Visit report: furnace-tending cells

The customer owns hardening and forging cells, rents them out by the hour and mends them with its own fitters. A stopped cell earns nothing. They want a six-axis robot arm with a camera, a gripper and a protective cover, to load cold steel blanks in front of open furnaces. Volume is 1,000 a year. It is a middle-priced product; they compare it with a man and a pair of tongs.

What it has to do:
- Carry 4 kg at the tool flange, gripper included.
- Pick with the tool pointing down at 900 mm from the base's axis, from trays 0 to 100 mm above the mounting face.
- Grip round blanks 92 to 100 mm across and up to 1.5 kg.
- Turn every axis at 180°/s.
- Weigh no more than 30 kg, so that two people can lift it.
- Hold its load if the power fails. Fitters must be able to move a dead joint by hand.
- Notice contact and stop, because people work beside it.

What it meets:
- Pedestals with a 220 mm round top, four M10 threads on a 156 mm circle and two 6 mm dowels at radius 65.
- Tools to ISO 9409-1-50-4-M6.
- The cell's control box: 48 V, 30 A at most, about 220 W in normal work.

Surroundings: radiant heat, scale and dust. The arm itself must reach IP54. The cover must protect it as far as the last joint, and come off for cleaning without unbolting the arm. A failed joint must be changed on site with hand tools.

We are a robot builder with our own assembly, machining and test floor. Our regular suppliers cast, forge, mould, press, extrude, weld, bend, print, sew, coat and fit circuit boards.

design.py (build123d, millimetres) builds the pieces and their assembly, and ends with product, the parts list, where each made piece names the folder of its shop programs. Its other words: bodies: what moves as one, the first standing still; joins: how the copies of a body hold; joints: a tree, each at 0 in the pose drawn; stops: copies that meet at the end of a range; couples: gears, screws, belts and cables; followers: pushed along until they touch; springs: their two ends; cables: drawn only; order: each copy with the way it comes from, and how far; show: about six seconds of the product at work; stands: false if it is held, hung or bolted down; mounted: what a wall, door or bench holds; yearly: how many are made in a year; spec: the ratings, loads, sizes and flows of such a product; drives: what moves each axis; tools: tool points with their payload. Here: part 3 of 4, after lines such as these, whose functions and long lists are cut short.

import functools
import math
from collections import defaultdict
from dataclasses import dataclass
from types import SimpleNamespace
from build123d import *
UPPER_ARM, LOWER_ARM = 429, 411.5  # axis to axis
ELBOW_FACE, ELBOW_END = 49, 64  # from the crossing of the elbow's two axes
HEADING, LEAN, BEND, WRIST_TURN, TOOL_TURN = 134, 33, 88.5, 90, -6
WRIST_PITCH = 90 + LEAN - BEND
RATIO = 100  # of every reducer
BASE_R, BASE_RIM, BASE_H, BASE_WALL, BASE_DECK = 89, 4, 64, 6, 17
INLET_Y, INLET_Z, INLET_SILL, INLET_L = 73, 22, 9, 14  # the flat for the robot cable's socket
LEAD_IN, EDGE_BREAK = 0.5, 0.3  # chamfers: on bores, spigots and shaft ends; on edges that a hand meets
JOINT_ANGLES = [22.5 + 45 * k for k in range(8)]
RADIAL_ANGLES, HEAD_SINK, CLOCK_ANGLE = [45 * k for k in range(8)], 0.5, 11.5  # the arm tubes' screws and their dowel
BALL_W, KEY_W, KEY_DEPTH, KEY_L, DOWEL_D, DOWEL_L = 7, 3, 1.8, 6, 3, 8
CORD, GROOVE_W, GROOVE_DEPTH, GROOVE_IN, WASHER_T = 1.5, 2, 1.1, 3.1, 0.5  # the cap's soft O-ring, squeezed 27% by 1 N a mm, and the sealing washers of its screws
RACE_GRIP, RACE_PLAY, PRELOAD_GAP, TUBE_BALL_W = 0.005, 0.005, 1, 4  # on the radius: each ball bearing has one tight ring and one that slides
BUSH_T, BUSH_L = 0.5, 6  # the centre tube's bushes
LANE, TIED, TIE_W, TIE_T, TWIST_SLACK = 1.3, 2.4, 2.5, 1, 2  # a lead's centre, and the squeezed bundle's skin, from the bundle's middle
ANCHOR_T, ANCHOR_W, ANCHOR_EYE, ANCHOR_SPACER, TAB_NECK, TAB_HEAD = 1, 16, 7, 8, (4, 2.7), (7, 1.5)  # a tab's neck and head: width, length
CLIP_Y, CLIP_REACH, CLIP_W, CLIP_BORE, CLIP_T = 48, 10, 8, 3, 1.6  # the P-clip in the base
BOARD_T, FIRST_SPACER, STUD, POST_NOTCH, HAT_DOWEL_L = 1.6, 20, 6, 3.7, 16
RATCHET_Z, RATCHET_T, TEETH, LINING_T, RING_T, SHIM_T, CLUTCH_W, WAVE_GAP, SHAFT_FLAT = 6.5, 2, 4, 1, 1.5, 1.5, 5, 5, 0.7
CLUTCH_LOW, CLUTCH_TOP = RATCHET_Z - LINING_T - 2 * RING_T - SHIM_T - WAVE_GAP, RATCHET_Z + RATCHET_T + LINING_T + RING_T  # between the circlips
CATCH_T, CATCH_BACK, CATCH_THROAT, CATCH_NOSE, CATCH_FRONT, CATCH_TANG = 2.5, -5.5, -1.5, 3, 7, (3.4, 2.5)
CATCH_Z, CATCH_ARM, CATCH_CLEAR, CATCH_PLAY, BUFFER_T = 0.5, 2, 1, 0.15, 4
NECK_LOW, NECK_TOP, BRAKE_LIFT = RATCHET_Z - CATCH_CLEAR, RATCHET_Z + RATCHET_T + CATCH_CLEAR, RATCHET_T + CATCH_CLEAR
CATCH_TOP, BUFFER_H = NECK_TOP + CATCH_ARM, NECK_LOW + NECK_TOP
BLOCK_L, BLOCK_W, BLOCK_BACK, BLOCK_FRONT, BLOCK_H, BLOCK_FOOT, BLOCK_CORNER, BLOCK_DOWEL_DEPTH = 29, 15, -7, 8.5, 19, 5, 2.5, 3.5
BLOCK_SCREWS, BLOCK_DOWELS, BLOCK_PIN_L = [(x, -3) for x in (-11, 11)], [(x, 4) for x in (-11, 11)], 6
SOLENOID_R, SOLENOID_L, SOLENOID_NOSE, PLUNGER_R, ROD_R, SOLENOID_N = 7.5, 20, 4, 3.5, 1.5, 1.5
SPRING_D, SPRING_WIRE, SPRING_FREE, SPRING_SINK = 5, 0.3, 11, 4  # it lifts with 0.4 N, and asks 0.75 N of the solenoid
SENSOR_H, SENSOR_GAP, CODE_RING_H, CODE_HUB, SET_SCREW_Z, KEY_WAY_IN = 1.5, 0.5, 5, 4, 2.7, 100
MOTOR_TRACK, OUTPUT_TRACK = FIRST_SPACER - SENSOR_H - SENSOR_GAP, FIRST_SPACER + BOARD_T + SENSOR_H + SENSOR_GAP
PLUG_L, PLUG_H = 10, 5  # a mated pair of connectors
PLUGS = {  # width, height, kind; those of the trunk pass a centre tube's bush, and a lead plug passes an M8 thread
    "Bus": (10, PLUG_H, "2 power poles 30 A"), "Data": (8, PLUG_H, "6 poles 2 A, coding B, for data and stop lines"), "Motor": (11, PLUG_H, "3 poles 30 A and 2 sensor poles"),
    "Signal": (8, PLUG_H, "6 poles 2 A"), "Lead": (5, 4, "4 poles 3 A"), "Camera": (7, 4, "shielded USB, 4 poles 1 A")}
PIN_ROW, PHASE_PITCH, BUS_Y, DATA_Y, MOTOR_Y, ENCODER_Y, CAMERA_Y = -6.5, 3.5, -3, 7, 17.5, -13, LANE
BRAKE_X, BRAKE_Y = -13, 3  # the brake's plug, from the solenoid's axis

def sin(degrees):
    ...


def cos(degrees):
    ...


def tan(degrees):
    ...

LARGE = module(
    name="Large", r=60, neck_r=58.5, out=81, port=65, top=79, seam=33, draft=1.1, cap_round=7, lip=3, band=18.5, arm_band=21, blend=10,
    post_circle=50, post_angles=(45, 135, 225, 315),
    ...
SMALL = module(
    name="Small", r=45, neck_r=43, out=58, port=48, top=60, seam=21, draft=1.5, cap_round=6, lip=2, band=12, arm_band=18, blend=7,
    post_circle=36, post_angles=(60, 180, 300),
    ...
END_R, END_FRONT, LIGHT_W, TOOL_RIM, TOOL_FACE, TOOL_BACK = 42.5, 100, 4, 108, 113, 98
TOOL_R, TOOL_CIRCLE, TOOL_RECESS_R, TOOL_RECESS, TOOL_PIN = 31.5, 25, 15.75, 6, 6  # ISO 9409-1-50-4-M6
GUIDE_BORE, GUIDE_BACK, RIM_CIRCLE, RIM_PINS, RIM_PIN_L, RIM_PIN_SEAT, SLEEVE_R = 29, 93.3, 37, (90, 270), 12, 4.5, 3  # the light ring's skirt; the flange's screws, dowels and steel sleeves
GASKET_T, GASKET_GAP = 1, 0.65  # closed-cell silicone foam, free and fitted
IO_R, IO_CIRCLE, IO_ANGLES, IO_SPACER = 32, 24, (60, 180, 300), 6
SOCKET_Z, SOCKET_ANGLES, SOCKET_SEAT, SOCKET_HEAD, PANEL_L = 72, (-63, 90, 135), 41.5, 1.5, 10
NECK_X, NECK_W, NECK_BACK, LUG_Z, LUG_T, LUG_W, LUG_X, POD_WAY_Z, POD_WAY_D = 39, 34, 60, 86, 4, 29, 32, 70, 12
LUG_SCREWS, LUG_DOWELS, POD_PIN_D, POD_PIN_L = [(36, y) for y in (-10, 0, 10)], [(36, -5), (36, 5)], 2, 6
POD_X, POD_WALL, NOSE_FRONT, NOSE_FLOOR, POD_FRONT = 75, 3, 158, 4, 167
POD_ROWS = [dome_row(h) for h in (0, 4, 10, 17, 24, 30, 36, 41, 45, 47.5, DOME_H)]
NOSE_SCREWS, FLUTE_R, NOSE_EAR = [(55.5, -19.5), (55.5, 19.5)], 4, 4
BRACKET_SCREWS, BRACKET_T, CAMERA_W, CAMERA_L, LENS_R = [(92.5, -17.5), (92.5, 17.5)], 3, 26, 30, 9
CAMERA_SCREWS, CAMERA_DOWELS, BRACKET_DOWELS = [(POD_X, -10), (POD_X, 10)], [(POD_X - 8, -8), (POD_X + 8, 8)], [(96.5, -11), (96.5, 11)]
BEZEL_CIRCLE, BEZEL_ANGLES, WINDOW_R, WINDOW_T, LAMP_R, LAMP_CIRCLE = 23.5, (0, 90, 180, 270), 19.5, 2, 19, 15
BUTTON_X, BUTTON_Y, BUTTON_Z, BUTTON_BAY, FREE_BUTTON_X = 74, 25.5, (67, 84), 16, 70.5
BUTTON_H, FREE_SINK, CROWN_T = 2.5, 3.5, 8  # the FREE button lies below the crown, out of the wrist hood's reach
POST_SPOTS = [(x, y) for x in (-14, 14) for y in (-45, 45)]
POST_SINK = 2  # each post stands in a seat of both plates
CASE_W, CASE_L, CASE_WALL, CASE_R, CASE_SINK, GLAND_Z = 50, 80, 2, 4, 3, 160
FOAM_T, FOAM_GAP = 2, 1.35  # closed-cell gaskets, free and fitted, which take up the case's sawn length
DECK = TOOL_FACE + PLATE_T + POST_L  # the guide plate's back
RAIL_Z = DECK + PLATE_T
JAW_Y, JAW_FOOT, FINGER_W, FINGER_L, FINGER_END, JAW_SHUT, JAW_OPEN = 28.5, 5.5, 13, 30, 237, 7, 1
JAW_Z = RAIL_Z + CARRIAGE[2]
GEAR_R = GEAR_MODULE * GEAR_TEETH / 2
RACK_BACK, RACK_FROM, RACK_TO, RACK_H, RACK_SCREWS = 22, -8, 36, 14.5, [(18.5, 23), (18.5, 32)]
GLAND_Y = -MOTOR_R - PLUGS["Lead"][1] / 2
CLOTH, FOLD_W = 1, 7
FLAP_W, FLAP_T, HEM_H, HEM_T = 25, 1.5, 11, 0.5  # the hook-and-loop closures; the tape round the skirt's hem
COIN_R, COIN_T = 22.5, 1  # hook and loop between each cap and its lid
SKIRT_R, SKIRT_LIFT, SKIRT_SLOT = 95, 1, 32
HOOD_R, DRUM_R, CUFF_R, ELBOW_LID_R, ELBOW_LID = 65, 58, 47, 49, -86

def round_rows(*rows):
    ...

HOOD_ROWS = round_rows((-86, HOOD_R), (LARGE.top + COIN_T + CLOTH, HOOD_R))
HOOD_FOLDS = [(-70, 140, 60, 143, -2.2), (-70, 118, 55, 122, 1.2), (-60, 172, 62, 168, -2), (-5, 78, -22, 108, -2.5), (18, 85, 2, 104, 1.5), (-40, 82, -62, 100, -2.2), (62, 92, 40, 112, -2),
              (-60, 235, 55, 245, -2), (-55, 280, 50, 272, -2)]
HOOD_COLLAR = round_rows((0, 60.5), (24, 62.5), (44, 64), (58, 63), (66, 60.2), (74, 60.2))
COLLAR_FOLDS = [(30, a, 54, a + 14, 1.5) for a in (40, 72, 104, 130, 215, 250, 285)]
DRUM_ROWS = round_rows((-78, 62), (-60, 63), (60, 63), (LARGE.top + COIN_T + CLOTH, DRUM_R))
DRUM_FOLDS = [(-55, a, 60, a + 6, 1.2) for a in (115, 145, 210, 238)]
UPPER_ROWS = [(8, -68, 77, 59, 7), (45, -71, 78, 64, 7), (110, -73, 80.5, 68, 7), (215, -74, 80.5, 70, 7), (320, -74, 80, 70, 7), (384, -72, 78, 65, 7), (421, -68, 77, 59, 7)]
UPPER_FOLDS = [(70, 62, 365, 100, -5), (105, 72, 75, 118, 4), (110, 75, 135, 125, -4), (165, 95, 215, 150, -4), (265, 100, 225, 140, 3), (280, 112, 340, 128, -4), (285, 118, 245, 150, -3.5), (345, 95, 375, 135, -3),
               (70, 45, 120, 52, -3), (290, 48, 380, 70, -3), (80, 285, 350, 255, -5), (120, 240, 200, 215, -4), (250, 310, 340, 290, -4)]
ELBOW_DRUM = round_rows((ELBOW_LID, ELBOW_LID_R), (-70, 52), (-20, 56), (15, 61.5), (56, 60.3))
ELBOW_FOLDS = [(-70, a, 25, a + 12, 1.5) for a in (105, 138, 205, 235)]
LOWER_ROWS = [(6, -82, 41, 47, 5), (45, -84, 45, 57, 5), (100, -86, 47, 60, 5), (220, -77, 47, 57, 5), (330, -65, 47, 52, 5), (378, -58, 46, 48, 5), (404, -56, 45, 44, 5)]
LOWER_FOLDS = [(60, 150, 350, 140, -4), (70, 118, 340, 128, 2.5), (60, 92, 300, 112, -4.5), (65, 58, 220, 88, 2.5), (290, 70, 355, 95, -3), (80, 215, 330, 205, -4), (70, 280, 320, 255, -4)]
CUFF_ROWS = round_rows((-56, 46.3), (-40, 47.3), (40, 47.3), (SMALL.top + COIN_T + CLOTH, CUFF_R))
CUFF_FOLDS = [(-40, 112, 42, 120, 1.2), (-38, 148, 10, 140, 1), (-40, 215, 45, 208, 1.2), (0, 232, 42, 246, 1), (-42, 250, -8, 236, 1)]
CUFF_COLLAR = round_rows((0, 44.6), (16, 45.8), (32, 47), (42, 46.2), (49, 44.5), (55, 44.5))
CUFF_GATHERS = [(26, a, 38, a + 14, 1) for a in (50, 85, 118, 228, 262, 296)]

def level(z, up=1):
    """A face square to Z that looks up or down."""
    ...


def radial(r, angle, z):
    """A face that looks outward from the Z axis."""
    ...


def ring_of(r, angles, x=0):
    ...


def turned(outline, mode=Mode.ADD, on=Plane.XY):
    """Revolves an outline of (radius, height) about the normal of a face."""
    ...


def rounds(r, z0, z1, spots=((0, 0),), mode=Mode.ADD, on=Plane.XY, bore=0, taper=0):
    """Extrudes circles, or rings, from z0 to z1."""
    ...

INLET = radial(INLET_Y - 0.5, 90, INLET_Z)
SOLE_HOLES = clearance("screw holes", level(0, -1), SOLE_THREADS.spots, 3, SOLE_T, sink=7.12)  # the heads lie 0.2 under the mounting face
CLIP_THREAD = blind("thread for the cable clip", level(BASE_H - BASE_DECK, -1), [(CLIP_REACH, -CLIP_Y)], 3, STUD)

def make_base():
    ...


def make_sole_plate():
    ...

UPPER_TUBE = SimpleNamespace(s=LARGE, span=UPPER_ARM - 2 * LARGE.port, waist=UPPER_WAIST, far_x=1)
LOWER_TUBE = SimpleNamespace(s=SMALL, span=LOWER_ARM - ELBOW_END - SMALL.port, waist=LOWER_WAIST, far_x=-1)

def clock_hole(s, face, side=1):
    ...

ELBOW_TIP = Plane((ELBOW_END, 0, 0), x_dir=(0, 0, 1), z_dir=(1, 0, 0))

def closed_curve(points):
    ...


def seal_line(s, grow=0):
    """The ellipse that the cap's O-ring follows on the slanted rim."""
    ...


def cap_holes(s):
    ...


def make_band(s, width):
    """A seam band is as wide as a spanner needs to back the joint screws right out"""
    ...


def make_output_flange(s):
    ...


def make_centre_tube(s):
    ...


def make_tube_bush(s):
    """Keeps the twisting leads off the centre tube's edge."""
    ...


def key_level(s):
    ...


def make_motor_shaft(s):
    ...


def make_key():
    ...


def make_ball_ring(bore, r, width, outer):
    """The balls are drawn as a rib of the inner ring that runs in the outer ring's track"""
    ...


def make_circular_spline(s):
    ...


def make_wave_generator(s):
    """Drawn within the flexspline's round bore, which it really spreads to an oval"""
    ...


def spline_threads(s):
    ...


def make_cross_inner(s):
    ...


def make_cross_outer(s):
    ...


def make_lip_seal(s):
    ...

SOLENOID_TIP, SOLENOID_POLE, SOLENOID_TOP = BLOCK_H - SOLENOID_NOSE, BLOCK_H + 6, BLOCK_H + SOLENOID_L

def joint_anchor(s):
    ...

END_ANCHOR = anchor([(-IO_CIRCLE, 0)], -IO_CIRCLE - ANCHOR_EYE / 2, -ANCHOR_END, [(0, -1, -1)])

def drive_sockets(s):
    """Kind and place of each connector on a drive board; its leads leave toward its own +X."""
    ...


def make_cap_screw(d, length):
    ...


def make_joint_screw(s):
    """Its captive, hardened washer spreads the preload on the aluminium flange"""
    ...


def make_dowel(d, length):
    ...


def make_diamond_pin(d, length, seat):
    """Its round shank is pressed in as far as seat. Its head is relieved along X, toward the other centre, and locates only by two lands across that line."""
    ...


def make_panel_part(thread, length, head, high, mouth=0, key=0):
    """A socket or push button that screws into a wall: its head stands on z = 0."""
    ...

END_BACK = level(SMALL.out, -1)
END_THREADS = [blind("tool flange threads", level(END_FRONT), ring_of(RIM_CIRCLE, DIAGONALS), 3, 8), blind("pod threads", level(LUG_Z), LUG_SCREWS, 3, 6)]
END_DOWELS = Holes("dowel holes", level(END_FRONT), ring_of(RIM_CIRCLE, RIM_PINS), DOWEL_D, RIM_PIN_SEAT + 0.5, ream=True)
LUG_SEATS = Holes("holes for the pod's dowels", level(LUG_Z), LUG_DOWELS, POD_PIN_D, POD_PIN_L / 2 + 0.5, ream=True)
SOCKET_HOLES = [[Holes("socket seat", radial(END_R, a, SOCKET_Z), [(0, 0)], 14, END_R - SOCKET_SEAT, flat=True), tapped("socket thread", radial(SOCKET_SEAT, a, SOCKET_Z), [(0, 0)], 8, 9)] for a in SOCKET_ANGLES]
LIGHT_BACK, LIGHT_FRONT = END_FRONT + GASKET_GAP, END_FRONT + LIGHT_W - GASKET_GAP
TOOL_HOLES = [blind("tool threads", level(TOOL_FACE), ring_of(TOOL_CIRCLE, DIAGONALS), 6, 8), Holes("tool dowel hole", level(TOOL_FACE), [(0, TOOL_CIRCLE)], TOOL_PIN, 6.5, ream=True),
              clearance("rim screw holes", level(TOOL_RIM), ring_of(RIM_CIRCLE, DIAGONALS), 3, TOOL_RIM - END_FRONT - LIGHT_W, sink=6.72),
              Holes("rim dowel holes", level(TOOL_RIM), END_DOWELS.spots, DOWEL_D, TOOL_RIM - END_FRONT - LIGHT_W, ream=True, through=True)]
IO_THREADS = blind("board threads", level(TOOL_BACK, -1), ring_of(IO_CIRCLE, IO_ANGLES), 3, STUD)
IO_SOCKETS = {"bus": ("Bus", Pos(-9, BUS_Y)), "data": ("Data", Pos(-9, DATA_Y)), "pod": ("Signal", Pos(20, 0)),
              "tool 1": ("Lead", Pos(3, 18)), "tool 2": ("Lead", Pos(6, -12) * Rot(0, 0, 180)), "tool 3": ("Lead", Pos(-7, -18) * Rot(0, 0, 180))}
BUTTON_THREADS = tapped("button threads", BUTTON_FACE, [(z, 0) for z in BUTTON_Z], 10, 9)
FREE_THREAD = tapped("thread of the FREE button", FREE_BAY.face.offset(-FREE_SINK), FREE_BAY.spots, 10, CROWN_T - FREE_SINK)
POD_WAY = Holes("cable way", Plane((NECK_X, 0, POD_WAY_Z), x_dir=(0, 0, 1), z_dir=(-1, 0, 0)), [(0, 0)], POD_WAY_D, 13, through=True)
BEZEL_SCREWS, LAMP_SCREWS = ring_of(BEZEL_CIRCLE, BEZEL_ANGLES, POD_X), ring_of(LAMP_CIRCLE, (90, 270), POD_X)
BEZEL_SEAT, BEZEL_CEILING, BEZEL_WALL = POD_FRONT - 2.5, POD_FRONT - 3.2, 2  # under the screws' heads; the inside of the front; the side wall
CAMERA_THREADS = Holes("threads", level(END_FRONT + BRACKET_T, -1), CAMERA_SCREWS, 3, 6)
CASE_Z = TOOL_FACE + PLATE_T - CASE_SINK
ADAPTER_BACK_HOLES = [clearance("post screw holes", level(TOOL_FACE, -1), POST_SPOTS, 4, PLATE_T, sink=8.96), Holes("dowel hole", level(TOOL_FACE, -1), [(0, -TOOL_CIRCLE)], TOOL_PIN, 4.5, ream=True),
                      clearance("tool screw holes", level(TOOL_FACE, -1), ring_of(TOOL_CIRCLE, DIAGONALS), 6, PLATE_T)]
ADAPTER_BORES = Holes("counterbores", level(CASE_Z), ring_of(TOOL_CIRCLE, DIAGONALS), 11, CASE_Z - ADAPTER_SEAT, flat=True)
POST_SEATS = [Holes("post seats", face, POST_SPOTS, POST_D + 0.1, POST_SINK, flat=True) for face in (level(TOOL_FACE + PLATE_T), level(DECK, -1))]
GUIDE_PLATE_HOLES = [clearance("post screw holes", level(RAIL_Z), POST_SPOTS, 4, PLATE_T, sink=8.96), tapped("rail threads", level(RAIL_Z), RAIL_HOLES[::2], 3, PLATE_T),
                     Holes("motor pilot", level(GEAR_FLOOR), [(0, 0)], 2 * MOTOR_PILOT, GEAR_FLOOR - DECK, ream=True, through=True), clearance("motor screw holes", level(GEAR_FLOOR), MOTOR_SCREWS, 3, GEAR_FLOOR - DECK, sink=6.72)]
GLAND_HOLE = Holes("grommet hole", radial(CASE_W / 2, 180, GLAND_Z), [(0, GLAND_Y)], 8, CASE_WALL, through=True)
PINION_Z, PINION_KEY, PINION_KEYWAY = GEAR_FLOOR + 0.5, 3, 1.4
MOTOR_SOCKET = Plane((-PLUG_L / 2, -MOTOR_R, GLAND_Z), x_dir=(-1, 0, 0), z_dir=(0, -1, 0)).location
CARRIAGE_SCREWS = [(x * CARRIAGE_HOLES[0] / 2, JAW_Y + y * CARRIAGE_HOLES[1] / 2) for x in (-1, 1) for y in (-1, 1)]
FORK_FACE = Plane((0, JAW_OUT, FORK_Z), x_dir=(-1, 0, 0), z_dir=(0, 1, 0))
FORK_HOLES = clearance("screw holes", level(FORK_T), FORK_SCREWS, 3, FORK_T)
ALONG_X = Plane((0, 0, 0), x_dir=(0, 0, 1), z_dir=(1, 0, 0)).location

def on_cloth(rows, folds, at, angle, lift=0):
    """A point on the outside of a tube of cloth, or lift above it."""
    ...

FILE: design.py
def drape(rows, folds, inset, shut=False):
    """The solid that a tube of cloth encloses, along Z. With inset: its inside, which runs past the open ends."""
    first, last = rows[0][0] - inset / 4, rows[-1][0] + (-inset if shut else inset / 4)
    count, angles = max(round((rows[-1][0] - rows[0][0]) / 10), 12), [33 + 7.5 * k for k in range(48)]
    sections = []
    for k in range(count + 1):
        at = first if k == 0 else last if k == count else rows[0][0] + (rows[-1][0] - rows[0][0]) * k / count
        points = [on_cloth(rows, folds, at, angle) for angle in angles]
        inward = [Vector(0, 0, 1).cross(points[(i + 1) % len(points)] - points[i - 1]).normalized() for i in range(len(points))]
        sections.append(closed_curve([p + way * inset for p, way in zip(points, inward)]))
    return Solid.make_loft(sections)

COVERS = {  # the tubes of cloth that make up each section, where they lie on its link, and whether they are shut under the lid
    "Shoulder hood": [(HOOD_ROWS, HOOD_FOLDS, Location()), (HOOD_COLLAR, COLLAR_FOLDS, ALONG_X)],
    "Upper sleeve": [(UPPER_ROWS, UPPER_FOLDS, ALONG_X), (DRUM_ROWS, DRUM_FOLDS, Location()), (DRUM_ROWS, DRUM_FOLDS, Pos(UPPER_ARM, 0) * Rot(0, 0, 180))],
    "Lower sleeve": [(LOWER_ROWS, LOWER_FOLDS, ALONG_X), (ELBOW_DRUM, ELBOW_FOLDS, Location()), (CUFF_ROWS, CUFF_FOLDS, Pos(LOWER_ARM, 0) * Rot(0, 180, 0), True)],
    "Wrist hood": [(CUFF_ROWS, CUFF_FOLDS, Location()), (CUFF_COLLAR, CUFF_GATHERS, ALONG_X)]}


def cover_body(section, inset=0):
    with BuildPart() as body:
        for rows, folds, place, *shut in COVERS[section]:
            add(place * drape(rows, folds, inset, *shut))
    return body.part


@functools.cache
def cover_shell(section):
    with BuildPart() as shell:
        add(cover_body(section))
        add(cover_body(section, CLOTH), mode=Mode.SUBTRACT)
    return shell.part


def make_cover_panel(section, side):
    """One of the two panels of a section, which meet along the plane y = 0; the 6 mm allowances of the sewn seams are turned in and not drawn."""
    with BuildPart() as panel:
        add(cover_shell(section))
        split(bisect_by=Plane.XZ, keep=Keep.BOTTOM if side > 0 else Keep.TOP)
    return panel.part


def make_lid(r):
    with BuildPart() as lid:
        rounds(r - CLOTH, 0, CLOTH)
    return lid.part


def make_coin():
    with BuildPart() as coin:
        rounds(COIN_R, -COIN_T, 0)
    return coin.part


SKIRT_LINE = [(SKIRT_R - CLOTH, SKIRT_LIFT), (LARGE.neck_r + 0.1, BASE_H)]  # the inside of the cloth, hem to waist
SKIRT_SLOPE = math.degrees(math.atan2(SKIRT_LINE[0][0] - SKIRT_LINE[1][0], BASE_H - SKIRT_LIFT))


def cable_notch():
    with BuildSketch() as notch:  # from the robot cable down to the hem
        with Locations((SKIRT_SLOT / 2, 0)):
            SlotCenterToCenter(SKIRT_SLOT, SKIRT_SLOT)
    return notch.sketch


def make_skirt():
    with BuildPart() as skirt:
        turned(SKIRT_LINE + [(r + CLOTH * cos(SKIRT_SLOPE), z + CLOTH * sin(SKIRT_SLOPE)) for r, z in SKIRT_LINE[::-1]])
        r = SKIRT_LINE[0][0] - (INLET_Z - SKIRT_LIFT) * tan(SKIRT_SLOPE)
        with BuildSketch(Plane((0, r, INLET_Z), x_dir=(0, sin(SKIRT_SLOPE), -cos(SKIRT_SLOPE)), z_dir=(0, cos(SKIRT_SLOPE), sin(SKIRT_SLOPE)))):
            add(cable_notch())
        extrude(amount=5, both=True, mode=Mode.SUBTRACT)
    return skirt.part


def skirt_r(z):
    return SKIRT_LINE[0][0] + CLOTH / cos(SKIRT_SLOPE) - (z - SKIRT_LIFT) * tan(SKIRT_SLOPE)


def make_skirt_hem():
    line = [(skirt_r(z), z) for z in (SKIRT_LIFT + CLOTH * sin(SKIRT_SLOPE), SKIRT_LIFT + HEM_H)]
    with BuildPart() as hem:
        turned(line + [(r + HEM_T * cos(SKIRT_SLOPE), z + HEM_T * sin(SKIRT_SLOPE)) for r, z in line[::-1]])
    return hem.part


FLAPS = {  # the seams that open, so that each section comes off: its tube of cloth, the seam's angle, from where to where
    "Cover skirt flap": ((round_rows(*[(z, skirt_r(z)) for z in (0, BASE_H)]), [], Location()), 90, 38, 56),
    "Shoulder hood flap": (COVERS["Shoulder hood"][0], 180, HOOD_ROWS[0][0], LARGE.top), "Shoulder hood tab": (COVERS["Shoulder hood"][0], 0, HOOD_ROWS[0][0], -63),
    "Wrist hood flap": (COVERS["Wrist hood"][0], 180, CUFF_ROWS[0][0], SMALL.top), "Wrist hood tab": (COVERS["Wrist hood"][0], 0, CUFF_ROWS[0][0], -46),
    "Upper sleeve flap": (COVERS["Upper sleeve"][0], 180, 63, UPPER_ARM - 63), "Lower sleeve flap": (COVERS["Lower sleeve"][0], 0, 62, LOWER_ARM - 48)}


def make_flap(name):
    """A hook-and-loop closure that laps over a seam: the hook half is sewn to one edge, and the loop half to the other."""
    (rows, folds, place), seam, start, end = FLAPS[name]
    count = max(round((end - start) / 15), 2)
    with BuildPart() as flap:
        sections = []
        for at in (start + (end - start) * k / count for k in range(count + 1)):
            spread = FLAP_W / (on_cloth(rows, [], at, seam + 1) - on_cloth(rows, [], at, seam)).length
            under, over = ([(place * Pos(on_cloth(rows, folds, at, seam + spread * k / 4, lift))).position for k in range(-2, 3)] for lift in (0, FLAP_T))
            sections.append(Face(Wire([Edge.make_spline(under), Edge.make_line(under[-1], over[-1]), Edge.make_spline(over[::-1]), Edge.make_line(over[0], under[0])])))
        loft(sections)
    return flap.part


# ================================================================ where everything stands
def next_module(s):
    """The module whose flange is screwed to this one's port."""
    return s.port_face.location * Pos(0, 0, s.out)


J1 = Pos(0, 0, BASE_H + LARGE.out) * Rot(0, 0, HEADING)
J2 = J1 * next_module(LARGE) * Rot(0, 0, LEAN)
J3 = J2 * Pos(UPPER_ARM, 0) * Rot(0, 0, 180)
ELBOW = J2 * Pos(UPPER_ARM, 0, -LARGE.out - ELBOW_FACE) * Rot(0, 0, -BEND)
J4 = ELBOW * Pos(LOWER_ARM, 0) * Rot(0, 180, 0)
J5 = J4 * Rot(0, 0, WRIST_PITCH) * next_module(SMALL).inverse()
J6 = J5 * Rot(0, 0, -WRIST_TURN) * next_module(SMALL).inverse()
TOOL = J6 * Rot(0, 0, TOOL_TURN) * Rot(0, 180, 0)

LINKS = ["base", "shoulder", "upper arm", "lower arm", "wrist 1", "wrist 2", "tool"]
PLACES, BODIES = defaultdict(list), defaultdict(list, {link: [] for link in LINKS})
JOINS, JOINTS, DRIVES, COUPLES, FOLLOWERS, SPRINGS, STOPS = [], [], [], [], [], [], []


def spot(frame, *point):
    return [round(v, 4) for v in (frame * Pos(*point)).position]


def way(frame, x=0, y=0, z=1):
    return [round(v, 7) for v in (frame * Pos(x, y, z)).position - frame.position]


def at_holes(frame, holes, lift=0):
    """The places of what goes into these holes."""
    return [frame * holes.face.location * Pos(x, y, lift) for x, y in holes.spots]


def hinge(name, on, moves, frame, kind="hinge", **more):
    JOINTS.append({"name": name, "type": kind, "on": on, "moves": moves, "at": spot(frame, 0, 0, 0), "axis": way(frame), **more})


class Stage:
    """Steps of assembly; what is put here comes along the +Z of the stage's frame unless it says otherwise."""

    def __init__(self, name, frame):
        self.name, self.frame, self.steps = name, frame, []

    def step(self, names, along=None, travel=200, **how):
        self.steps.append({"put": names, **(how or ({"from": way(along or self.frame), "travel": travel} if self.steps else {}))})

    def put(self, piece, body, places, along=None, together=False, **how):
        names = []
        for place in places if isinstance(places, list) else [places]:
            PLACES[piece].append(place)
            names.append(f"{piece}-{len(PLACES[piece])}")
        BODIES[body] += names
        if together:
            self.steps[-1]["put"] = self.steps[-1]["put"] + names
        else:
            self.step(names, along, **how)
        return names if isinstance(places, list) else names[0]

    def drive(self, piece, body, places, **how):
        """Screws and pins, which come along their own axis."""
        return self.put(piece, body, places, places[0], **how)

    def take(self, other, along=None, **how):
        self.steps.append({"group": other.name, "steps": other.steps})
        self.step(["@" + other.name], along, **how)


FLIP = Rot(180, 0, 0)


def dowel(stage, s, body, holder, face):
    """The diamond pin that clocks a flange or an arm ring on its mating face, relieved toward the pilot."""
    JOINS.append([stage.put("Diamond pin 3x8", body, face * Rot(0, 0, 90) * Pos(s.screw_circle, 0, -DOWEL_L / 2), face), holder, "press"])


def joint_screws(stage, s, body, face):
    stage.drive(f"Joint screw M{s.screw}x{s.screw_l}", body, [face * Rot(0, 0, a) * Pos(s.screw_circle, 0, s.flange_t) * Rot(0, 0, 30) for a in JOINT_ANGLES])


def press_dowels(stage, piece, body, places, holder):
    JOINS.extend([pin, holder, "press"] for pin in stage.drive(piece, body, places))


def press_pin_pair(stage, size, body, feet, spots, holder):
    """A round pin and a diamond pin that is relieved toward it. Their pressed ends lie in the plane of feet."""
    (x0, y0), (x1, y1) = spots
    toward = Rot(0, 0, math.degrees(math.atan2(y1 - y0, x1 - x0)))
    for kind, at in zip(("Dowel", "Diamond pin"), spots):
        press_dowels(stage, f"{kind} {size}", body, [feet * Pos(*at) * toward], holder)


def press_pod_pins(stage, z, spots, holder):
    press_pin_pair(stage, "2x6", "tool", TOOL * Pos(0, 0, z - POD_PIN_L / 2), spots, holder)


def fit_board(stage, piece, body, frame, sockets, coupler):
    """The plugs stand in their sockets without their leads, simplified. The camera lead's coupler is stuck on one socket's back."""
    bench = Stage(f"{piece} {len(PLACES[piece]) + 1} with sockets", frame)
    board, top, names = bench.put(piece, body, frame), frame * Pos(0, 0, BOARD_T), {}
    for use, (kind, place) in sockets.items():
        names[use] = bench.put(f"{kind} socket", body, top * place)
        bench.put(f"{kind} plug", body, top * place, together=True)
    JOINS.extend([name, board, "solder"] for name in names.values())
    place = top * Pos(sockets[coupler][1].position.X, CAMERA_Y, PLUG_H)
    JOINS.append([bench.put("Camera socket", body, place), names[coupler], "glue"])
    bench.put("Camera plug", body, place, together=True)
    stage.take(bench, frame)


def fit_brake(stage, s, axis, link, frame, shaft, housing):
    """A spring lifts the catch plate into the ratchet's path; the solenoid holds it down. Drawn released."""
    n, rotor, catch, rod = s.name, f"{axis} rotor", f"{axis} catch", f"{axis} plunger"
    foot, z = frame * s.catch, s.floor + CLUTCH_LOW - s.clip_t
    circlip, ring, lining = (f"Circlip {2 * s.tail_r}", s.clip_t), (f"{n} preload ring", RING_T), (f"{n} friction disc", LINING_T)
    stack, clutch = [], f"{axis} clutch"
    for piece, high in [circlip, ring, (f"{n} clutch shim", SHIM_T), (f"{n} wave spring", WAVE_GAP), ring, lining, (f"{n} brake ratchet", RATCHET_T), lining, ring, circlip]:
        stack.append(stage.put(piece, clutch if piece.endswith("ratchet") else rotor, frame * Pos(0, 0, z)))
        z += high
    JOINS.extend([clip, shaft, "snap"] for clip in (stack[0], stack[-1]))
    hinge(clutch, rotor, clutch, frame * Pos(0, 0, s.floor + RATCHET_Z + RATCHET_T / 2), holds_by=stack[5:7])
    press_pin_pair(stage, "3x6", link, foot * Pos(0, 0, -BLOCK_PIN_L / 2), BLOCK_DOWELS, housing)
    spring = stage.put("Brake spring", link, foot * Pos(0, 0, -SPRING_SINK))
    bench, upright = Stage(f"{axis} catch block", foot * FLIP), foot * Plane.YZ.location
    guide = bench.put("Catch block", link, foot)
    pads = bench.put("Catch buffer", link, [upright * Pos(0, BUFFER_H / 2) * side * Pos(0, 0, CATCH_T / 2 + CATCH_PLAY) for side in (Location(), FLIP)], travel=25)
    JOINS.extend([pad, guide, "glue"] for pad in pads)
    plate = bench.put("Catch plate", catch, upright * Pos(0, 0, -CATCH_T / 2), travel=25)
    stage.take(bench)
    stage.drive("Screw M3x10", link, [foot * Pos(x, y, BLOCK_FOOT) for x, y in BLOCK_SCREWS])
    solenoid = stage.put("Brake solenoid", link, foot)
    plunger = stage.put("Solenoid plunger", rod, foot, together=True)
    hinge(rod, link, rod, foot * Pos(0, 0, BLOCK_H), "slide", range=[0, BRAKE_LIFT])
    hinge(catch, link, catch, foot * Pos(0, 0, NECK_TOP), "slide", range=[0, BRAKE_LIFT])
    DRIVES.append({"joint": rod, "by": [solenoid, plunger], "rated": SOLENOID_N, "peak": SOLENOID_N, "speed": 100})  # a solenoid that is only on or off
    FOLLOWERS.append({"joint": catch, "between": [plate, plunger], "toward": 1})
    SPRINGS.append({"copy": spring, "from": [link, spot(foot, 0, 0, -SPRING_SINK)], "to": [catch, spot(foot, 0, 0, CATCH_Z)]})
    STOPS.extend({"joint": rod, "at": end, "between": [plunger, solenoid]} for end in (0, BRAKE_LIFT))


def press_bearing(stage, name, tight, rotor, carrier, place, side, shaft):
    JOINS.append([stage.put(f"Bearing {name} {tight} ring", rotor, place, side), shaft, "press"])
    stage.put(f"Bearing {name} {'outer' if tight == 'inner' else 'inner'} ring", carrier, place, together=True)


def build_rotor(s, axis, link, output, frame):
    """The motor shaft with all that lies behind the flexspline, built on the bench. Gives the group, the shaft and the magnets."""
    n, rotor, bench = s.name, f"{axis} rotor", Stage(f"{axis} shaft", frame)
    shaft = bench.put(f"{n} motor shaft", rotor, frame)
    key, = bench.drive("Key 3x3x6", rotor, [frame * radial(s.cam_r - KEY_DEPTH, 0, key_level(s)).location])
    press_bearing(bench, s.ball_name, "inner", rotor, link, frame * Pos(0, 0, s.ball), frame, shaft)
    press_bearing(bench, s.tube_ball_name, "outer", rotor, output, frame * Pos(0, 0, s.tube_ball), frame, shaft)
    bench.put(f"{n} bearing plate", link, frame)
    magnets = bench.put(f"{n} motor rotor", rotor, frame)
    JOINS.extend([[key, shaft, "press"], [magnets, shaft, "glue"]])  # retaining compound, steel on steel
    return bench, shaft, magnets


def tie_leads(stage, piece, body, place, a):
    steel = stage.put(piece, body, place, place)
    for x, side, up in a.tabs:
        neck = Pos(x, 0, ANCHOR_T / 2 + up * (1.5 * ANCHOR_T + TAB_NECK[1] / 2)) * Rot(0, 0, 90 - 90 * side)
        JOINS.append([stage.put("Cable tie", body, place * neck, in_place="tied"), steel, "tie"])


def fit_encoders(stage, s, axis, link, output, frame):
    """Rings, read head, the trunk's anchor and the drive board; the cap stands on one-piece posts of its own."""
    def spacers(z, angles=s.spacer_angles):
        return [frame * Pos(x, y, z) for x, y in ring_of(s.post_circle, angles)]

    n, rotor = s.name, f"{axis} rotor"
    motor_ring, output_ring = frame * Pos(0, 0, s.floor + MOTOR_TRACK) * FLIP, frame * Pos(0, 0, s.floor + OUTPUT_TRACK) * Rot(0, 0, KEY_WAY_IN)
    stage.drive(f"Spacer M3x{FIRST_SPACER}", link, spacers(s.floor))
    stage.put(f"{n} motor encoder ring", rotor, motor_ring)
    stage.put(f"{n} encoder read head", link, frame * Pos(0, 0, s.reader))
    stage.drive(f"Spacer M3x{ANCHOR_SPACER}", link, spacers(s.reader + BOARD_T))
    stage.put(f"{n} output encoder ring", output, output_ring)
    for body, ring, seat in ((rotor, motor_ring, s.tail_r - SHAFT_FLAT), (output, output_ring, s.tube_seat - RACE_PLAY)):
        stage.drive(f"Set screw M3x{CODE_HUB}", body, [ring * radial(seat + CODE_HUB, 0, SET_SCREW_Z).location], travel=60)
    tie_leads(stage, f"{n} lead anchor", link, frame * Pos(0, 0, s.anchor), joint_anchor(s))
    stage.drive("Packing washer", link, spacers(s.anchor, s.spacer_angles[1:-1]))
    stage.drive(f"Spacer M3x{s.spacer}", link, spacers(s.anchor + ANCHOR_T))
    fit_board(stage, f"{n} drive board", link, frame * Pos(0, 0, s.board), drive_sockets(s), "port")
    stage.drive("Button screw M3x6", link, spacers(s.board + BOARD_T))
    stage.drive(f"Spacer M3x{s.post}", link, spacers(s.floor, s.post_angles))


def build_module(arm, s, number, frame, face, holder, pose, reach):
    """Builds a joint on the bench, where it is run in and its clutch is set, and bolts it whole to the mating face of holder. Gives its housing.
    The joint screws are captive in the flange: their heads stay in the slot under the band, within a spanner's reach, until their threads are free."""
    n, axis, before, after = s.name, f"J{number}", LINKS[number - 1], LINKS[number]
    link, output, sense = (after, before, -1) if number <= 2 else (before, after, 1)
    rotor, out, front, stage = f"{axis} rotor", face * Pos(0, 0, s.out), frame * FLIP, Stage(f"{axis} module", frame)
    long_screw = f"Screw M{s.long}x{s.long_l}"

    stage.put(f"{n} output bearing inner ring", output, out)
    race = stage.put(f"{n} output bearing outer ring", link, frame, together=True)
    stage.put(f"{n} output bearing seal", link, frame * Pos(0, 0, s.race + 1), together=True)
    press_dowels(stage, f"Diamond pin 3x{HAT_DOWEL_L}", link, [frame * Pos(-s.hat_circle, 0, s.hat - DOWEL_L / 2)], race)
    hat = stage.put(f"{n} flexspline", link, frame)
    bench, shaft, magnets = build_rotor(s, axis, link, output, frame)
    stage.take(bench)
    bench = Stage(f"{axis} housing", front)
    housing = bench.put(f"{n} housing", link, frame)
    stator = bench.put(f"{n} motor stator", link, frame)
    stage.take(bench)
    stage.drive(long_screw, link, [frame * Pos(x, y, s.head_seat) for x, y in ring_of(s.hat_circle, s.long_angles)])

    spline = stage.put(f"{n} circular spline", output, out, front)
    cam = stage.put(f"{n} wave generator", rotor, frame, front)  # into the flexspline's open, toothed end
    JOINS.append([cam, shaft, "glue"])
    press_bearing(stage, s.ball_name, "inner", rotor, output, frame * Pos(0, 0, s.seat - BALL_W), front, shaft)
    bench = Stage(f"{axis} flange", out)
    flange = bench.put(f"{n} output flange", output, out)
    tube = bench.put(f"{n} centre tube", output, out)
    for end in (level(s.tube_top), level(-s.out - s.boss, -1)):
        JOINS.append([*bench.drive(f"{n} tube bush", output, [out * end.location], travel=15), tube, "glue"])
    bench.put(f"{n} bearing spring", output, out * Pos(0, 0, s.seat - BALL_W - PRELOAD_GAP))
    joint_screws(bench, s, output, face)
    stage.take(bench, front)
    stage.drive(long_screw, output, at_holes(out, spline_threads(s), s.race - s.spline_seat))
    fit_brake(stage, s, axis, link, frame, shaft, housing)
    fit_encoders(stage, s, axis, link, output, frame)

    dowel(arm, s, output, holder, face)
    arm.take(stage, face)
    JOINS.append([arm.put(f"{n} seam band", output, face * Pos(0, 0, s.lip), in_place="opened"), flange, "press"])  # a closed ring that waits on the barrel and is stretched over the slot
    JOINS.extend([[tube, flange, "press"], [stator, housing, "press"]])  # the housing is shrunk on at 160 C; dowels and keys are tight by their tolerance class
    hinge(axis, before, after, frame * Pos(0, 0, s.race), range=[-reach - pose, reach - pose])
    hinge(rotor, link, rotor, frame * Pos(0, 0, s.ball))
    COUPLES.append({"follows": rotor, "drive": axis, "ratio": sense * (RATIO + 1), "between": [cam, hat if link == after else spline], "unit": True})  # the circular spline is the output
    DRIVES.append({"joint": axis, "by": [stator, magnets], "rated": s.rated, "peak": s.peak, "speed": s.speed, "brake": True})  # rated: the lesser of what the motor and the reducer give for long
    return housing


def close_module(stage, s, link, frame):
    """Gives the seat of the cover's lid, and the coin that holds it."""
    stage.put(f"{s.name} cap O-ring", link, frame * seal_line(s)[0].location * Pos(0, 0, CORD / 2 - GROOVE_DEPTH), frame)
    cap = stage.put(f"{s.name} cap", link, frame, frame)
    stage.drive("Sealing washer", link, at_holes(frame, cap_holes(s)))
    stage.drive("Button screw M3x6", link, at_holes(frame, cap_holes(s), WASHER_T))
    seat = frame * Pos(0, 0, s.top + COIN_T)
    coin = stage.put("Hook and loop coin", link, seat, frame, travel=20)
    JOINS.append([coin, cap, "glue"])
    return seat, coin


def fit_arm_ring(stage, s, link, frame, housing):
    face = frame * s.port_face.location
    dowel(stage, s, link, housing, face)
    ring = stage.put(f"{s.name} arm ring", link, face, face)
    joint_screws(stage, s, link, face)
    clock_tube(stage, s, link, face, ring)
    return face


def clock_tube(stage, s, link, face, holder):
    press_dowels(stage, "Diamond pin 3x8", link, [at * Rot(0, 0, CLOCK_ANGLE) for at in at_holes(face, clock_hole(s, level(s.flange_t)), -DOWEL_L / 2)], holder)


def fasten_tube(stage, s, link, face, tube):
    for a in RADIAL_ANGLES:
        stage.drive(f"Screw M{s.radial}x{s.radial_l}", link, [face * radial(s.band_r - HEAD_SINK - s.radial, a, s.radial_z).location], travel=2 * s.radial_l)
    JOINS.append([stage.put(f"{s.name} arm band", link, face * Pos(0, 0, s.lip), in_place="opened"), tube, "press"])  # a closed ring that waits on the waist and is stretched over the screws


def squeezed(z):
    """The place of a gasket, drawn at its free thickness in a gap that starts at z."""
    return TOOL * Pos(0, 0, z - (GASKET_T - GASKET_GAP) / 2)


def build_pod(body):
    pod = Stage("camera pod", TOOL)
    housing = pod.put("Camera housing", "tool", TOOL)
    JOINS.append([*pod.drive("Cable bush", "tool", at_holes(TOOL, POD_WAY), travel=25), housing, "glue"])
    for holes in (BUTTON_THREADS, FREE_THREAD):
        pod.drive("Teach button", "tool", at_holes(TOOL, holes))
    bench = Stage("camera", TOOL)
    bracket = bench.put("Camera bracket", "tool", TOOL * Pos(0, 0, END_FRONT))
    press_pod_pins(bench, END_FRONT + BRACKET_T, CAMERA_DOWELS, bracket)
    bench.put("Camera", "tool", TOOL)
    bench.drive("Button screw M3x8", "tool", at_holes(TOOL, CAMERA_THREADS, BRACKET_T))
    press_pod_pins(pod, END_FRONT, BRACKET_DOWELS, housing)
    pod.take(bench)
    pod.drive("Button screw M3x8", "tool", [TOOL * Pos(x, y, END_FRONT + BRACKET_T) for x, y in BRACKET_SCREWS])
    nose = pod.put("Camera nose", "tool", TOOL)
    JOINS.extend([housing, other, "glue"] for other in (nose, body))  # flange sealant that parts again; the screws hold
    pod.drive("Screw M3x10", "tool", [TOOL * Pos(x, y, END_FRONT + NOSE_EAR) for x, y in NOSE_SCREWS])
    pod.put("Light board", "tool", TOOL * Pos(POD_X, 0, NOSE_FRONT))
    pod.drive("Screw M2x4", "tool", [TOOL * Pos(x, y, NOSE_FRONT + BOARD_T) for x, y in LAMP_SCREWS])
    pod.put("Bezel gasket", "tool", squeezed(NOSE_FRONT))
    front = TOOL * Pos(0, 0, GASKET_GAP)
    bezel = pod.put("Light bezel", "tool", front)
    JOINS.append([pod.put("Camera window", "tool", front * Pos(POD_X, 0, POD_FRONT - WINDOW_T)), bezel, "glue"])
    pod.drive("Screw M2x10", "tool", [front * Pos(x, y, BEZEL_SEAT) for x, y in BEZEL_SCREWS])
    return pod


def close_end_module(stage, body):
    stage.frame = TOOL
    seats = [at_holes(TOOL, thread) for _, thread in SOCKET_HOLES]
    sockets = [stage.drive("Tool socket", "tool", seat, travel=20)[0] for seat in seats]
    for piece, k in (("Socket cap", 1), ("Tool plug", 2)):
        JOINS.append([stage.drive(piece, "tool", [seats[k][0] * Pos(0, 0, SOCKET_HEAD)], travel=10)[0], sockets[k], "press"])  # they latch in the socket and pull out by hand
    press_pod_pins(stage, LUG_Z, LUG_DOWELS, body)
    stage.take(build_pod(body), path=[way(TOOL, 0, 0, LUG_SEATS.depth), way(TOOL, 60, 0, 0)])
    stage.drive("Screw M3x10", "tool", [TOOL * Pos(x, y, LUG_Z + LUG_T) for x, y in LUG_SCREWS])
    press_pin_pair(stage, "3x12", "tool", TOOL * Pos(0, 0, END_FRONT - RIM_PIN_SEAT), END_DOWELS.spots, body)
    stage.put("Ring gasket", "tool", squeezed(END_FRONT))
    stage.put("Flange sleeve", "tool", at_holes(TOOL, END_THREADS[0]))
    bench = Stage("tool flange", TOOL * FLIP)
    flange = bench.put("Tool flange", "tool", TOOL)
    bench.put("Ring gasket", "tool", squeezed(LIGHT_FRONT))
    bench.put("Light ring", "tool", TOOL)
    bench.drive(f"Spacer M3x{IO_SPACER}", "tool", at_holes(TOOL, IO_THREADS))
    fit_board(bench, "IO board", "tool", IO_BOARD, IO_SOCKETS, "pod")
    seats = at_holes(TOOL, IO_THREADS, IO_SPACER + BOARD_T)
    bench.drive(f"Spacer M3x{FIRST_SPACER}", "tool", seats[1:2])
    tie_leads(bench, "End lead anchor", "tool", IO_BOARD * Pos(0, 0, BOARD_T + FIRST_SPACER), END_ANCHOR)
    bench.drive("Button screw M3x6", "tool", [*seats[::2], seats[1] * Pos(0, 0, FIRST_SPACER + ANCHOR_T)])
    stage.take(bench)
    stage.drive("Sunk screw M3x16", "tool", at_holes(TOOL, TOOL_HOLES[2]))
    return flange

def build_gripper():
    bench = Stage("gripper", TOOL)
    plate = bench.put("Guide plate", "tool", TOOL)
    motor = bench.put("Gripper motor", "tool", TOOL, TOOL * FLIP)
    shaft = bench.put("Gripper motor shaft", "pinion", TOOL, together=True)
    bench.put("Gripper motor plug", "tool", TOOL * MOTOR_SOCKET, together=True)
    bench.drive("Sunk screw M3x8", "tool", at_holes(TOOL, GUIDE_PLATE_HOLES[3]))
    pinion = bench.put("Gripper pinion", "pinion", TOOL * Pos(0, 0, PINION_Z))
    JOINS.append([pinion, shaft, "glue"])
    bench.put("Guide rail", "tool", TOOL)
    bench.drive("Screw M3x10", "tool", at_holes(TOOL, GUIDE_PLATE_HOLES[1], 2))
    bench.put("Gripper post", "tool", at_holes(TOOL, POST_SEATS[0], -POST_SINK), TOOL * FLIP)
    bench.drive("Sunk screw M4x16", "tool", at_holes(TOOL, GUIDE_PLATE_HOLES[0]))
    rate = math.radians(GEAR_R)
    hinge("grip", "tool", "pinion", TOOL * Pos(0, 0, DECK), range=[-JAW_SHUT / rate, JAW_OPEN / rate])
    DRIVES.append({"joint": "grip", "by": [motor, shaft], "rated": 2.5, "peak": 3, "speed": 180, "brake": True})  # 90 N on each jaw, which the brake keeps up without power
    for jaw, side in {"far jaw": TOOL, "near jaw": TOOL * Rot(0, 0, 180)}.items():
        bench.put("Guide carriage", jaw, side, side * Rot(-90, 0, 0), travel=45)
        rack = bench.put("Gripper rack", jaw, side)
        bench.put("Gripper jaw", jaw, side)
        for screw, spots in (("Screw M3x8", CARRIAGE_SCREWS), ("Screw M3x10", RACK_SCREWS)):
            bench.drive(screw, jaw, [side * Pos(x, y, JAW_Z + JAW_FOOT) for x, y in spots])
        fork = side * FORK_FACE.location
        bench.put("Gripper fork", jaw, fork, fork)
        bench.drive("Button screw M3x12", jaw, at_holes(fork, FORK_HOLES))
        hinge(jaw, "tool", jaw, side * Pos(0, JAW_Y, RAIL_Z) * Rot(-90, 0, 0), "slide", range=[-JAW_SHUT, JAW_OPEN])
        COUPLES.append({"follows": jaw, "drive": "grip", "ratio": rate, "between": [rack, pinion]})
        STOPS.extend({"joint": jaw, "at": end, "between": [rack, plate]} for end in (-JAW_SHUT, JAW_OPEN))
    shell = Stage("gripper case", TOOL)
    case = shell.put("Gripper case", "tool", TOOL)
    for z, side in ((CASE_Z + FOAM_GAP - FOAM_T, TOOL * FLIP), (DECK - FOAM_GAP, TOOL)):
        JOINS.append([shell.put("Case gasket", "tool", TOOL * Pos(0, 0, z), side), case, "glue"])
    JOINS.append([*shell.drive("Grommet", "tool", at_holes(TOOL, GLAND_HOLE), travel=20), case, "snap"])  # it comes on the lead, whose plug passes the case's hole
    bench.take(shell, TOOL * FLIP)
    return bench


def fit_gripper(stage, flange):
    """The adapter plate goes on the flange, and the finished gripper on the plate, by four screws from behind."""
    press_dowels(stage, "Diamond pin 6x10", "tool", [at * Rot(0, 0, 90) for at in at_holes(TOOL, TOOL_HOLES[1], -TOOL_PIN)], flange)
    stage.put("Adapter plate", "tool", TOOL)
    stage.drive("Screw M6x12", "tool", at_holes(TOOL, ADAPTER_BORES, -ADAPTER_BORES.depth))
    stage.take(build_gripper())
    for place, (_, y) in zip(at_holes(TOOL, ADAPTER_BACK_HOLES[0]), POST_SPOTS):
        stage.put("Sunk screw M4x16", "tool", place, path=[way(place, 0, 0, 20), way(place, 0, y, 0)])


def build_robot():
    """Shoulder, elbow and wrist are built apart and joined by the arm tubes; then the arm is closed and dressed."""
    robot = Stage("robot", Location())
    base = robot.put("Base", "base", Location())
    robot.drive("Robot cable socket", "base", [INLET.location])
    robot.drive(f"Spacer M3x{FIRST_SPACER}", "base", at_holes(Location(), CLIP_THREAD))
    robot.put("Cable clip", "base", Pos(0, CLIP_Y, INLET_Z), FLIP)
    robot.drive("Button screw M3x6", "base", at_holes(Location(), CLIP_THREAD, FIRST_SPACER + CLIP_T))
    housing = build_module(robot, LARGE, 1, J1, Pos(0, 0, BASE_H), base, HEADING - 180, 270)
    housing = build_module(robot, LARGE, 2, J2, J1 * LARGE.port_face.location, housing, LEAN, 180)
    face = fit_arm_ring(robot, LARGE, "upper arm", J2, housing)
    upper = robot.put("Upper arm", "upper arm", face * Pos(0, 0, UPPER_TUBE.span / 2), face)
    fasten_tube(robot, LARGE, "upper arm", face, upper)

    elbow = Stage("elbow", J3)
    bend = elbow.put("Elbow bend", "lower arm", ELBOW)
    clock_tube(elbow, SMALL, "lower arm", ELBOW * ELBOW_TIP.location, bend)
    housing = build_module(elbow, LARGE, 3, J3, ELBOW * Pos(0, 0, ELBOW_FACE), bend, -BEND, 155)
    far_face = fit_arm_ring(elbow, LARGE, "upper arm", J3, housing)
    robot.take(elbow, face)
    fasten_tube(robot, LARGE, "upper arm", far_face, upper)
    face = ELBOW * ELBOW_TIP.location
    lower = robot.put("Lower arm", "lower arm", face * Pos(0, 0, LOWER_TUBE.span / 2), face)
    fasten_tube(robot, SMALL, "lower arm", face, lower)

    wrist = Stage("wrist", J6)
    end = wrist.put("End module body", "tool", TOOL)
    housing = build_module(wrist, SMALL, 6, J6, TOOL * END_BACK.location, end, TOOL_TURN, 270)
    housing = build_module(wrist, SMALL, 5, J5, J6 * SMALL.port_face.location, housing, -WRIST_TURN, 180)
    housing = build_module(wrist, SMALL, 4, J4, J5 * SMALL.port_face.location, housing, WRIST_PITCH, 180)
    far_face = fit_arm_ring(wrist, SMALL, "lower arm", J4, housing)
    robot.take(wrist, face)
    fasten_tube(robot, SMALL, "lower arm", far_face, lower)
    tops = [close_module(robot, *joint) for joint in MODULES]
    JOINS.append([robot.put("Sole plate", "base", Location(), FLIP), base, "glue"])  # flange sealant that parts again; the screws hold
    robot.drive("Sunk screw M3x8", "base", at_holes(Location(), SOLE_HOLES, -0.2))
    fit_gripper(robot, close_end_module(robot, end))

    skirt, hem = (robot.put(piece, "base", Location(), in_place="opened") for piece in ("Cover skirt", "Skirt hem"))  # wrapped round the base
    JOINS.extend([[skirt, base, "rests"], [hem, skirt, "sew"], [robot.put("Cover skirt flap", "base", Location(), Rot(-90, 0, 0), travel=20), skirt, "sew"]])
    for section, link, frame, lids in (  # each cuff goes over the collar before it
            ("Shoulder hood", "shoulder", J1, [("Hood lid", *tops[0])]),
            ("Wrist hood", "wrist 2", J6, [("Wrist lid", *tops[5])]),
            ("Wrist hood", "wrist 1", J5, [("Wrist lid", *tops[4])]),
            ("Lower sleeve", "lower arm", ELBOW, [("Wrist lid", tops[3][0] * Pos(0, 0, CLOTH)), ("Elbow lid", ELBOW * Pos(0, 0, ELBOW_LID + CLOTH) * FLIP)]),
            ("Upper sleeve", "upper arm", J2, [("Drum lid", *tops[1]), ("Drum lid", *tops[2])])):
        panels = [robot.put(f"{section} {name}", link, frame, frame * Rot(-90 * side, 0, 0), travel=75) for name, side in PANELS.items()]
        JOINS.extend([panels[0], other, "sew"] for other in panels[1:] + [tops[3][1]] * (frame is ELBOW))
        for piece, ((*_, tube), seam, *_) in FLAPS.items():
            if piece.startswith(section):
                flap = robot.put(piece, link, frame, frame * tube * radial(0, seam, 0).location, travel=FLAP_T)
                JOINS.extend([flap, panel, "sew"] for panel in panels)
        for piece, place, *coin in lids:
            lid = robot.put(piece, link, place, place, travel=20)
            JOINS.extend([lid, other, "sew"] for other in panels + coin)
    return robot.steps


MODULES = [(LARGE, "shoulder", J1), (LARGE, "upper arm", J2), (LARGE, "upper arm", J3), (SMALL, "lower arm", J4), (SMALL, "wrist 1", J5), (SMALL, "wrist 2", J6)]
PANELS = {"left": 1, "right": -1}
IO_BOARD = TOOL * level(TOOL_BACK - IO_SPACER, -1).location
ORDER = build_robot()


# ================================================================ harness
LEAD_Z = BOARD_T + 2.6  # where leads leave a plug, above its board's underside
PAIR = [(-0.6, "red plastic"), (0.6, "black plastic")]
CAMERA_Z = BOARD_T + PLUG_H + PLUGS["Camera"][1] / 2
TRUNK = [  # diameter, sheath, lane, and where it meets its plug: 48 V and 0 V in 14 AWG, data and stop lines, camera; all fine-stranded robot leads for torsion
    (2.4, "red plastic", (-LANE, -LANE), BUS_Y - 2.5), (2.4, "black plastic", (LANE, -LANE), BUS_Y + 2),
    (2.8, "green plastic", (-LANE, LANE), DATA_Y), (2.8, "grey plastic", (LANE, LANE), CAMERA_Y)]


def run(body, frame, corners, radius):
    """Points and directions along straight lines that are joined by bends."""
    points = [Vector(c) for c in corners]
    ways = [(b - a).normalized() for a, b in zip(points, points[1:])]
    stations = [(points[0], ways[0])]
    for p, a, b in zip(points[1:-1], ways, ways[1:]):
        half = a.get_angle(b) / 2
        if a != b:
            stations += [(p - a * radius * tan(half), a), (p + (b - a).normalized() * radius * (1 / cos(half) - 1), (a + b).normalized()), (p + b * radius * tan(half), b)]
    stations.append((points[-1], ways[-1]))
    return [[body, spot(frame, *p), way(frame, *d)] for p, d in stations]


def backward(stations):
    return [[body, p, [-v for v in d]] for body, p, d in stations[::-1]]


def twist(start, end, frame):
    """A loose helix about the frame's Z, with the slack that a joint's turning takes up."""
    (x0, y0, z0), (x1, y1, z1) = (spot(frame.inverse(), *station[1]) for station in (start, end))
    r, first = math.hypot(x1, y1), math.degrees(math.atan2(y0, x0))
    turn = (math.degrees(math.atan2(y1, x1)) - first + 170) % 360 - 170
    return [[(start if t < 0.5 else end)[0], spot(frame, r * cos(first + turn * t) + TWIST_SLACK * cos(480 * t), r * sin(first + turn * t) + TWIST_SLACK * sin(480 * t), z0 + (z1 - z0) * t), end[2]]
            for t in (0.25, 0.5, 0.75)]


def trunk(d, x, y, plug_y):
    """The lengths of one lane from the base to the tool, each with a plug at both ends: board to board, or coupler to coupler for the camera."""
    camera, bend = plug_y == CAMERA_Y, 3 * d
    high = CAMERA_Z if camera else LEAD_Z
    lengths = [run("base", Location(), [(-y, INLET.origin.Y - INLET_L, INLET_Z + x), (-y, x, INLET_Z + x), (-y, x, BASE_H + 6)], 20 - x)]

    def join(stations, frame):
        lengths[-1] += twist(lengths[-1][-1], stations[0], frame) + stations

    for number, (s, link, frame) in enumerate(MODULES, 1):
        z, (inlet, outlet) = s.board + high, (drive_sockets(s)[use][1].position.X for use in ("tube", "port"))
        drop = [(s.trunk_x - x, (y + plug_y) / 2, z), (s.trunk_x - x, y, s.anchor), (s.trunk_x - x, y, s.reader), (s.way_x + 4 - x, y, -x), (s.port + 6, y, -x)]  # through the tie, then outward past the ratchet
        runs = [run(link, frame, [(x, y, s.tube_top - BUSH_L), (x, y, z), (outlet - PLUG_L if camera else inlet, plug_y, z)], bend), run(link, frame, [(outlet, plug_y, z), *drop], bend)]
        if number > 2:
            runs = [backward(stations) for stations in runs[::-1]]
        if number == 4:
            join(run("lower arm", ELBOW, [(x, y, ELBOW_FACE + 6), (x, y, x), (ELBOW_END + 30, y, x)], 35 - x), J3)
        join(runs[0], frame if number <= 2 else frame * ALONG_X)
        lengths += runs[1:]
    inlet, outlet = (IO_SOCKETS[use][1].position.X for use in ("bus", "pod"))
    join(run("tool", IO_BOARD, [(x, y, 40), (x, y, high), (outlet - PLUG_L if camera else inlet, plug_y, high)], bend), J6)
    if camera:
        z = TOOL_BACK - IO_SPACER - high
        lengths.append(run("tool", TOOL, [(outlet, -y, z), (outlet + 6, -2.5, z), (outlet + 11, -2.5, POD_WAY_Z), (POD_X, -2.5, POD_WAY_Z), (POD_X, -2.5, END_FRONT + BRACKET_T)], bend))
    return lengths


def harness():
    cables = [(d, sheath, stations) for d, sheath, lane, plug_y in TRUNK for stations in trunk(d, *lane, plug_y)]
    for s, link, frame in MODULES:
        z, plug, coil, sensor = s.board + LEAD_Z, s.way_x - 10, s.web - 4, s.reader + BOARD_T + 1.5
        for d, sheath, x, y in ((s.phase_d, "yellow plastic", 0, 12.2), (s.phase_d, "blue plastic", 0, 10), (s.phase_d, "white plastic", 0, 7.8), (1.2, "black plastic", -1.8, 10)):  # phases and winding sensor
            corners = [(plug, MOTOR_Y + 1.5 * (y - 10), z + x), (s.way_x + x, y, z + x), (s.way_x + x, y, coil - x), (math.sqrt((s.stator_r - 2) ** 2 - y * y), y, coil - x)]
            cables.append((d, sheath, run(link, frame, corners, 6.5 + x)))
        cables.append((1.8, "grey plastic", run(link, frame, [(x, ENCODER_Y, at) for x, at in ((plug, z), (s.way_x - 1, z), (s.way_x - 1, sensor), (s.way_x - 8, sensor))], 6)))  # encoders
        for side, sheath in PAIR:  # brake
            x, y = BRAKE_X, BRAKE_Y - s.catch_r + side
            top, skin = s.floor + SOLENOID_TOP, math.sqrt(SOLENOID_R ** 2 - (y + s.catch_r) ** 2)
            ending = [(-skin, y, top - LEAD_IN)] if top > s.board else [(1 - skin, y, z), (1 - skin, y, top)]
            cables.append((1, sheath, run(link, frame * Rot(0, 0, s.brake_turn), [(x, y, z), *ending], 5)))
    x, z, cross = IO_SOCKETS["pod"][1].position.X, TOOL_BACK - IO_SPACER - LEAD_Z, POD_WAY_Z
    for side, sheath in PAIR:  # ring light and buttons
        lamp, free, lane = POD_X + LAMP_CIRCLE + 0.75 - 2 * side, FREE_BUTTON_X + side, cross + side
        for y, ending in ((0, [(lamp, 0, lane), (lamp, 0, NOSE_FRONT)]), (1.2, [(free, 1.2, lane), (free, 1.2, POD_ROWS[-1][0] + FREE_SINK + PANEL_L)]),
                          (3.6, [(BUTTON_X, 3.6, lane), (BUTTON_X, BUTTON_Y - PANEL_L, BUTTON_Z[0] + side)]),
                          (2.4, [(56, 2.4, lane), (BUTTON_X, 2.4, BUTTON_Z[1] + side), (BUTTON_X, BUTTON_Y - PANEL_L, BUTTON_Z[1] + side)])):
            cables.append((1, sheath, run("tool", TOOL, [(x, y - 0.5, z + side), (x + 6 + side, y + 0.5, z + side), (x + 6 + side, y + 0.5, lane), *ending], 4)))
    for k, angle in enumerate(SOCKET_ANGLES, 1):
        start, bend = (spot(TOOL.inverse() * IO_BOARD * IO_SOCKETS[f"tool {k}"][1], out, 0, LEAD_Z) for out in (0, 6))
        cables.append((1.5, "black plastic", run("tool", TOOL, [start, bend, (*bend[:2], SOCKET_Z), (*ring_of(SOCKET_SEAT - PANEL_L, [angle])[0], SOCKET_Z)], 5)))
    (x, y), = ring_of(SOCKET_SEAT + SOCKET_HEAD + 4.5, SOCKET_ANGLES[2:])
    lap = [(-28, -41), (-17.5, -51.5), (17.5, -51.5), (28, -41), (28, 41), (17.5, 51.5), (-17.5, 51.5), (-28, 41)]  # the gripper's spare lead is wound round its posts
    coil = [(*lap[k % len(lap)], 138 + 0.53 * k) for k in range(3 * len(lap) - 2)]
    cables.append((4, "black rubber", run("tool", TOOL, [(x, y, SOCKET_Z + 14), (x, y, 137), *coil, (-22, 51.5, 151), (-42, 31, 156), (-42, GLAND_Y, GLAND_Z), (-PLUG_L / 2, GLAND_Y, GLAND_Z)], 13)))
    return [{"d": d, "finish": sheath, "through": stations} for d, sheath, stations in cables]


if __name__ == "__main__":
    def copies(name, piece):
        return [place * piece for place in PLACES[name]]

    assembly = Compound(children=[
        *copies("Base", make_base()),  # Base
        *copies("Sole plate", make_sole_plate()),  # Sole plate
        *copies("Robot cable socket", make_panel_part(20, INLET_L, 24, 8, mouth=16)),  # Robot cable socket
        *copies("Diamond pin 3x8", make_diamond_pin(DOWEL_D, DOWEL_L, DOWEL_L / 2)),  # Diamond pin 3x8
        *copies("Dowel 3x6", make_dowel(DOWEL_D, BLOCK_PIN_L)),  # Dowel 3x6
        *copies("Diamond pin 3x6", make_diamond_pin(DOWEL_D, BLOCK_PIN_L, BLOCK_PIN_L / 2)),  # Diamond pin 3x6
        *copies("Diamond pin 3x16", make_diamond_pin(DOWEL_D, HAT_DOWEL_L, DOWEL_L / 2)),  # Diamond pin 3x16
        *copies("Diamond pin 2x6", make_diamond_pin(POD_PIN_D, POD_PIN_L, POD_PIN_L / 2)),  # Diamond pin 2x6
        *copies("Dowel 2x6", make_dowel(POD_PIN_D, POD_PIN_L)),  # Dowel 2x6
        *copies("Large output flange", make_output_flange(LARGE)),  # Large output flange
        *copies("Joint screw M5x20", make_joint_screw(LARGE)),  # Joint screw M5x20
        *copies("Large seam band", make_band(LARGE, LARGE.band)),  # Large seam band
        *copies("Large centre tube", make_centre_tube(LARGE)),  # Large centre tube
        *copies("Large tube bush", make_tube_bush(LARGE)),  # Large tube bush
        *copies("Large circular spline", make_circular_spline(LARGE)),  # Large circular spline
        *copies("Large output bearing inner ring", make_cross_inner(LARGE)),  # Large output bearing inner ring
        *copies("Large output bearing outer ring", make_cross_outer(LARGE)),  # Large output bearing outer ring
        *copies("Large output bearing seal", make_lip_seal(LARGE)),  # Large output bearing seal
        *copies("Screw M4x35", make_cap_screw(4, 35)),  # Screw M4x35
        *copies("Large motor shaft", make_motor_shaft(LARGE)),  # Large motor shaft
        *copies("Key 3x3x6", make_key()),  # Key 3x3x6
        *copies("Large wave generator", make_wave_generator(LARGE)),  # Large wave generator
        *copies("Bearing 6807 inner ring", make_ball_ring(LARGE.journal_r, LARGE.ball_r, BALL_W, outer=False)),  # Bearing 6807 inner ring
        *copies("Bearing 6704 inner ring", make_ball_ring(LARGE.tube_seat, LARGE.tube_ball_r, TUBE_BALL_W, outer=False)),  # Bearing 6704 inner ring
        *copies("Bearing 6807 outer ring", make_ball_ring(LARGE.journal_r, LARGE.ball_r, BALL_W, outer=True)),  # Bearing 6807 outer ring
        *copies("Bearing 6704 outer ring", make_ball_ring(LARGE.tube_seat, LARGE.tube_ball_r, TUBE_BALL_W, outer=True)),  # Bearing 6704 outer ring
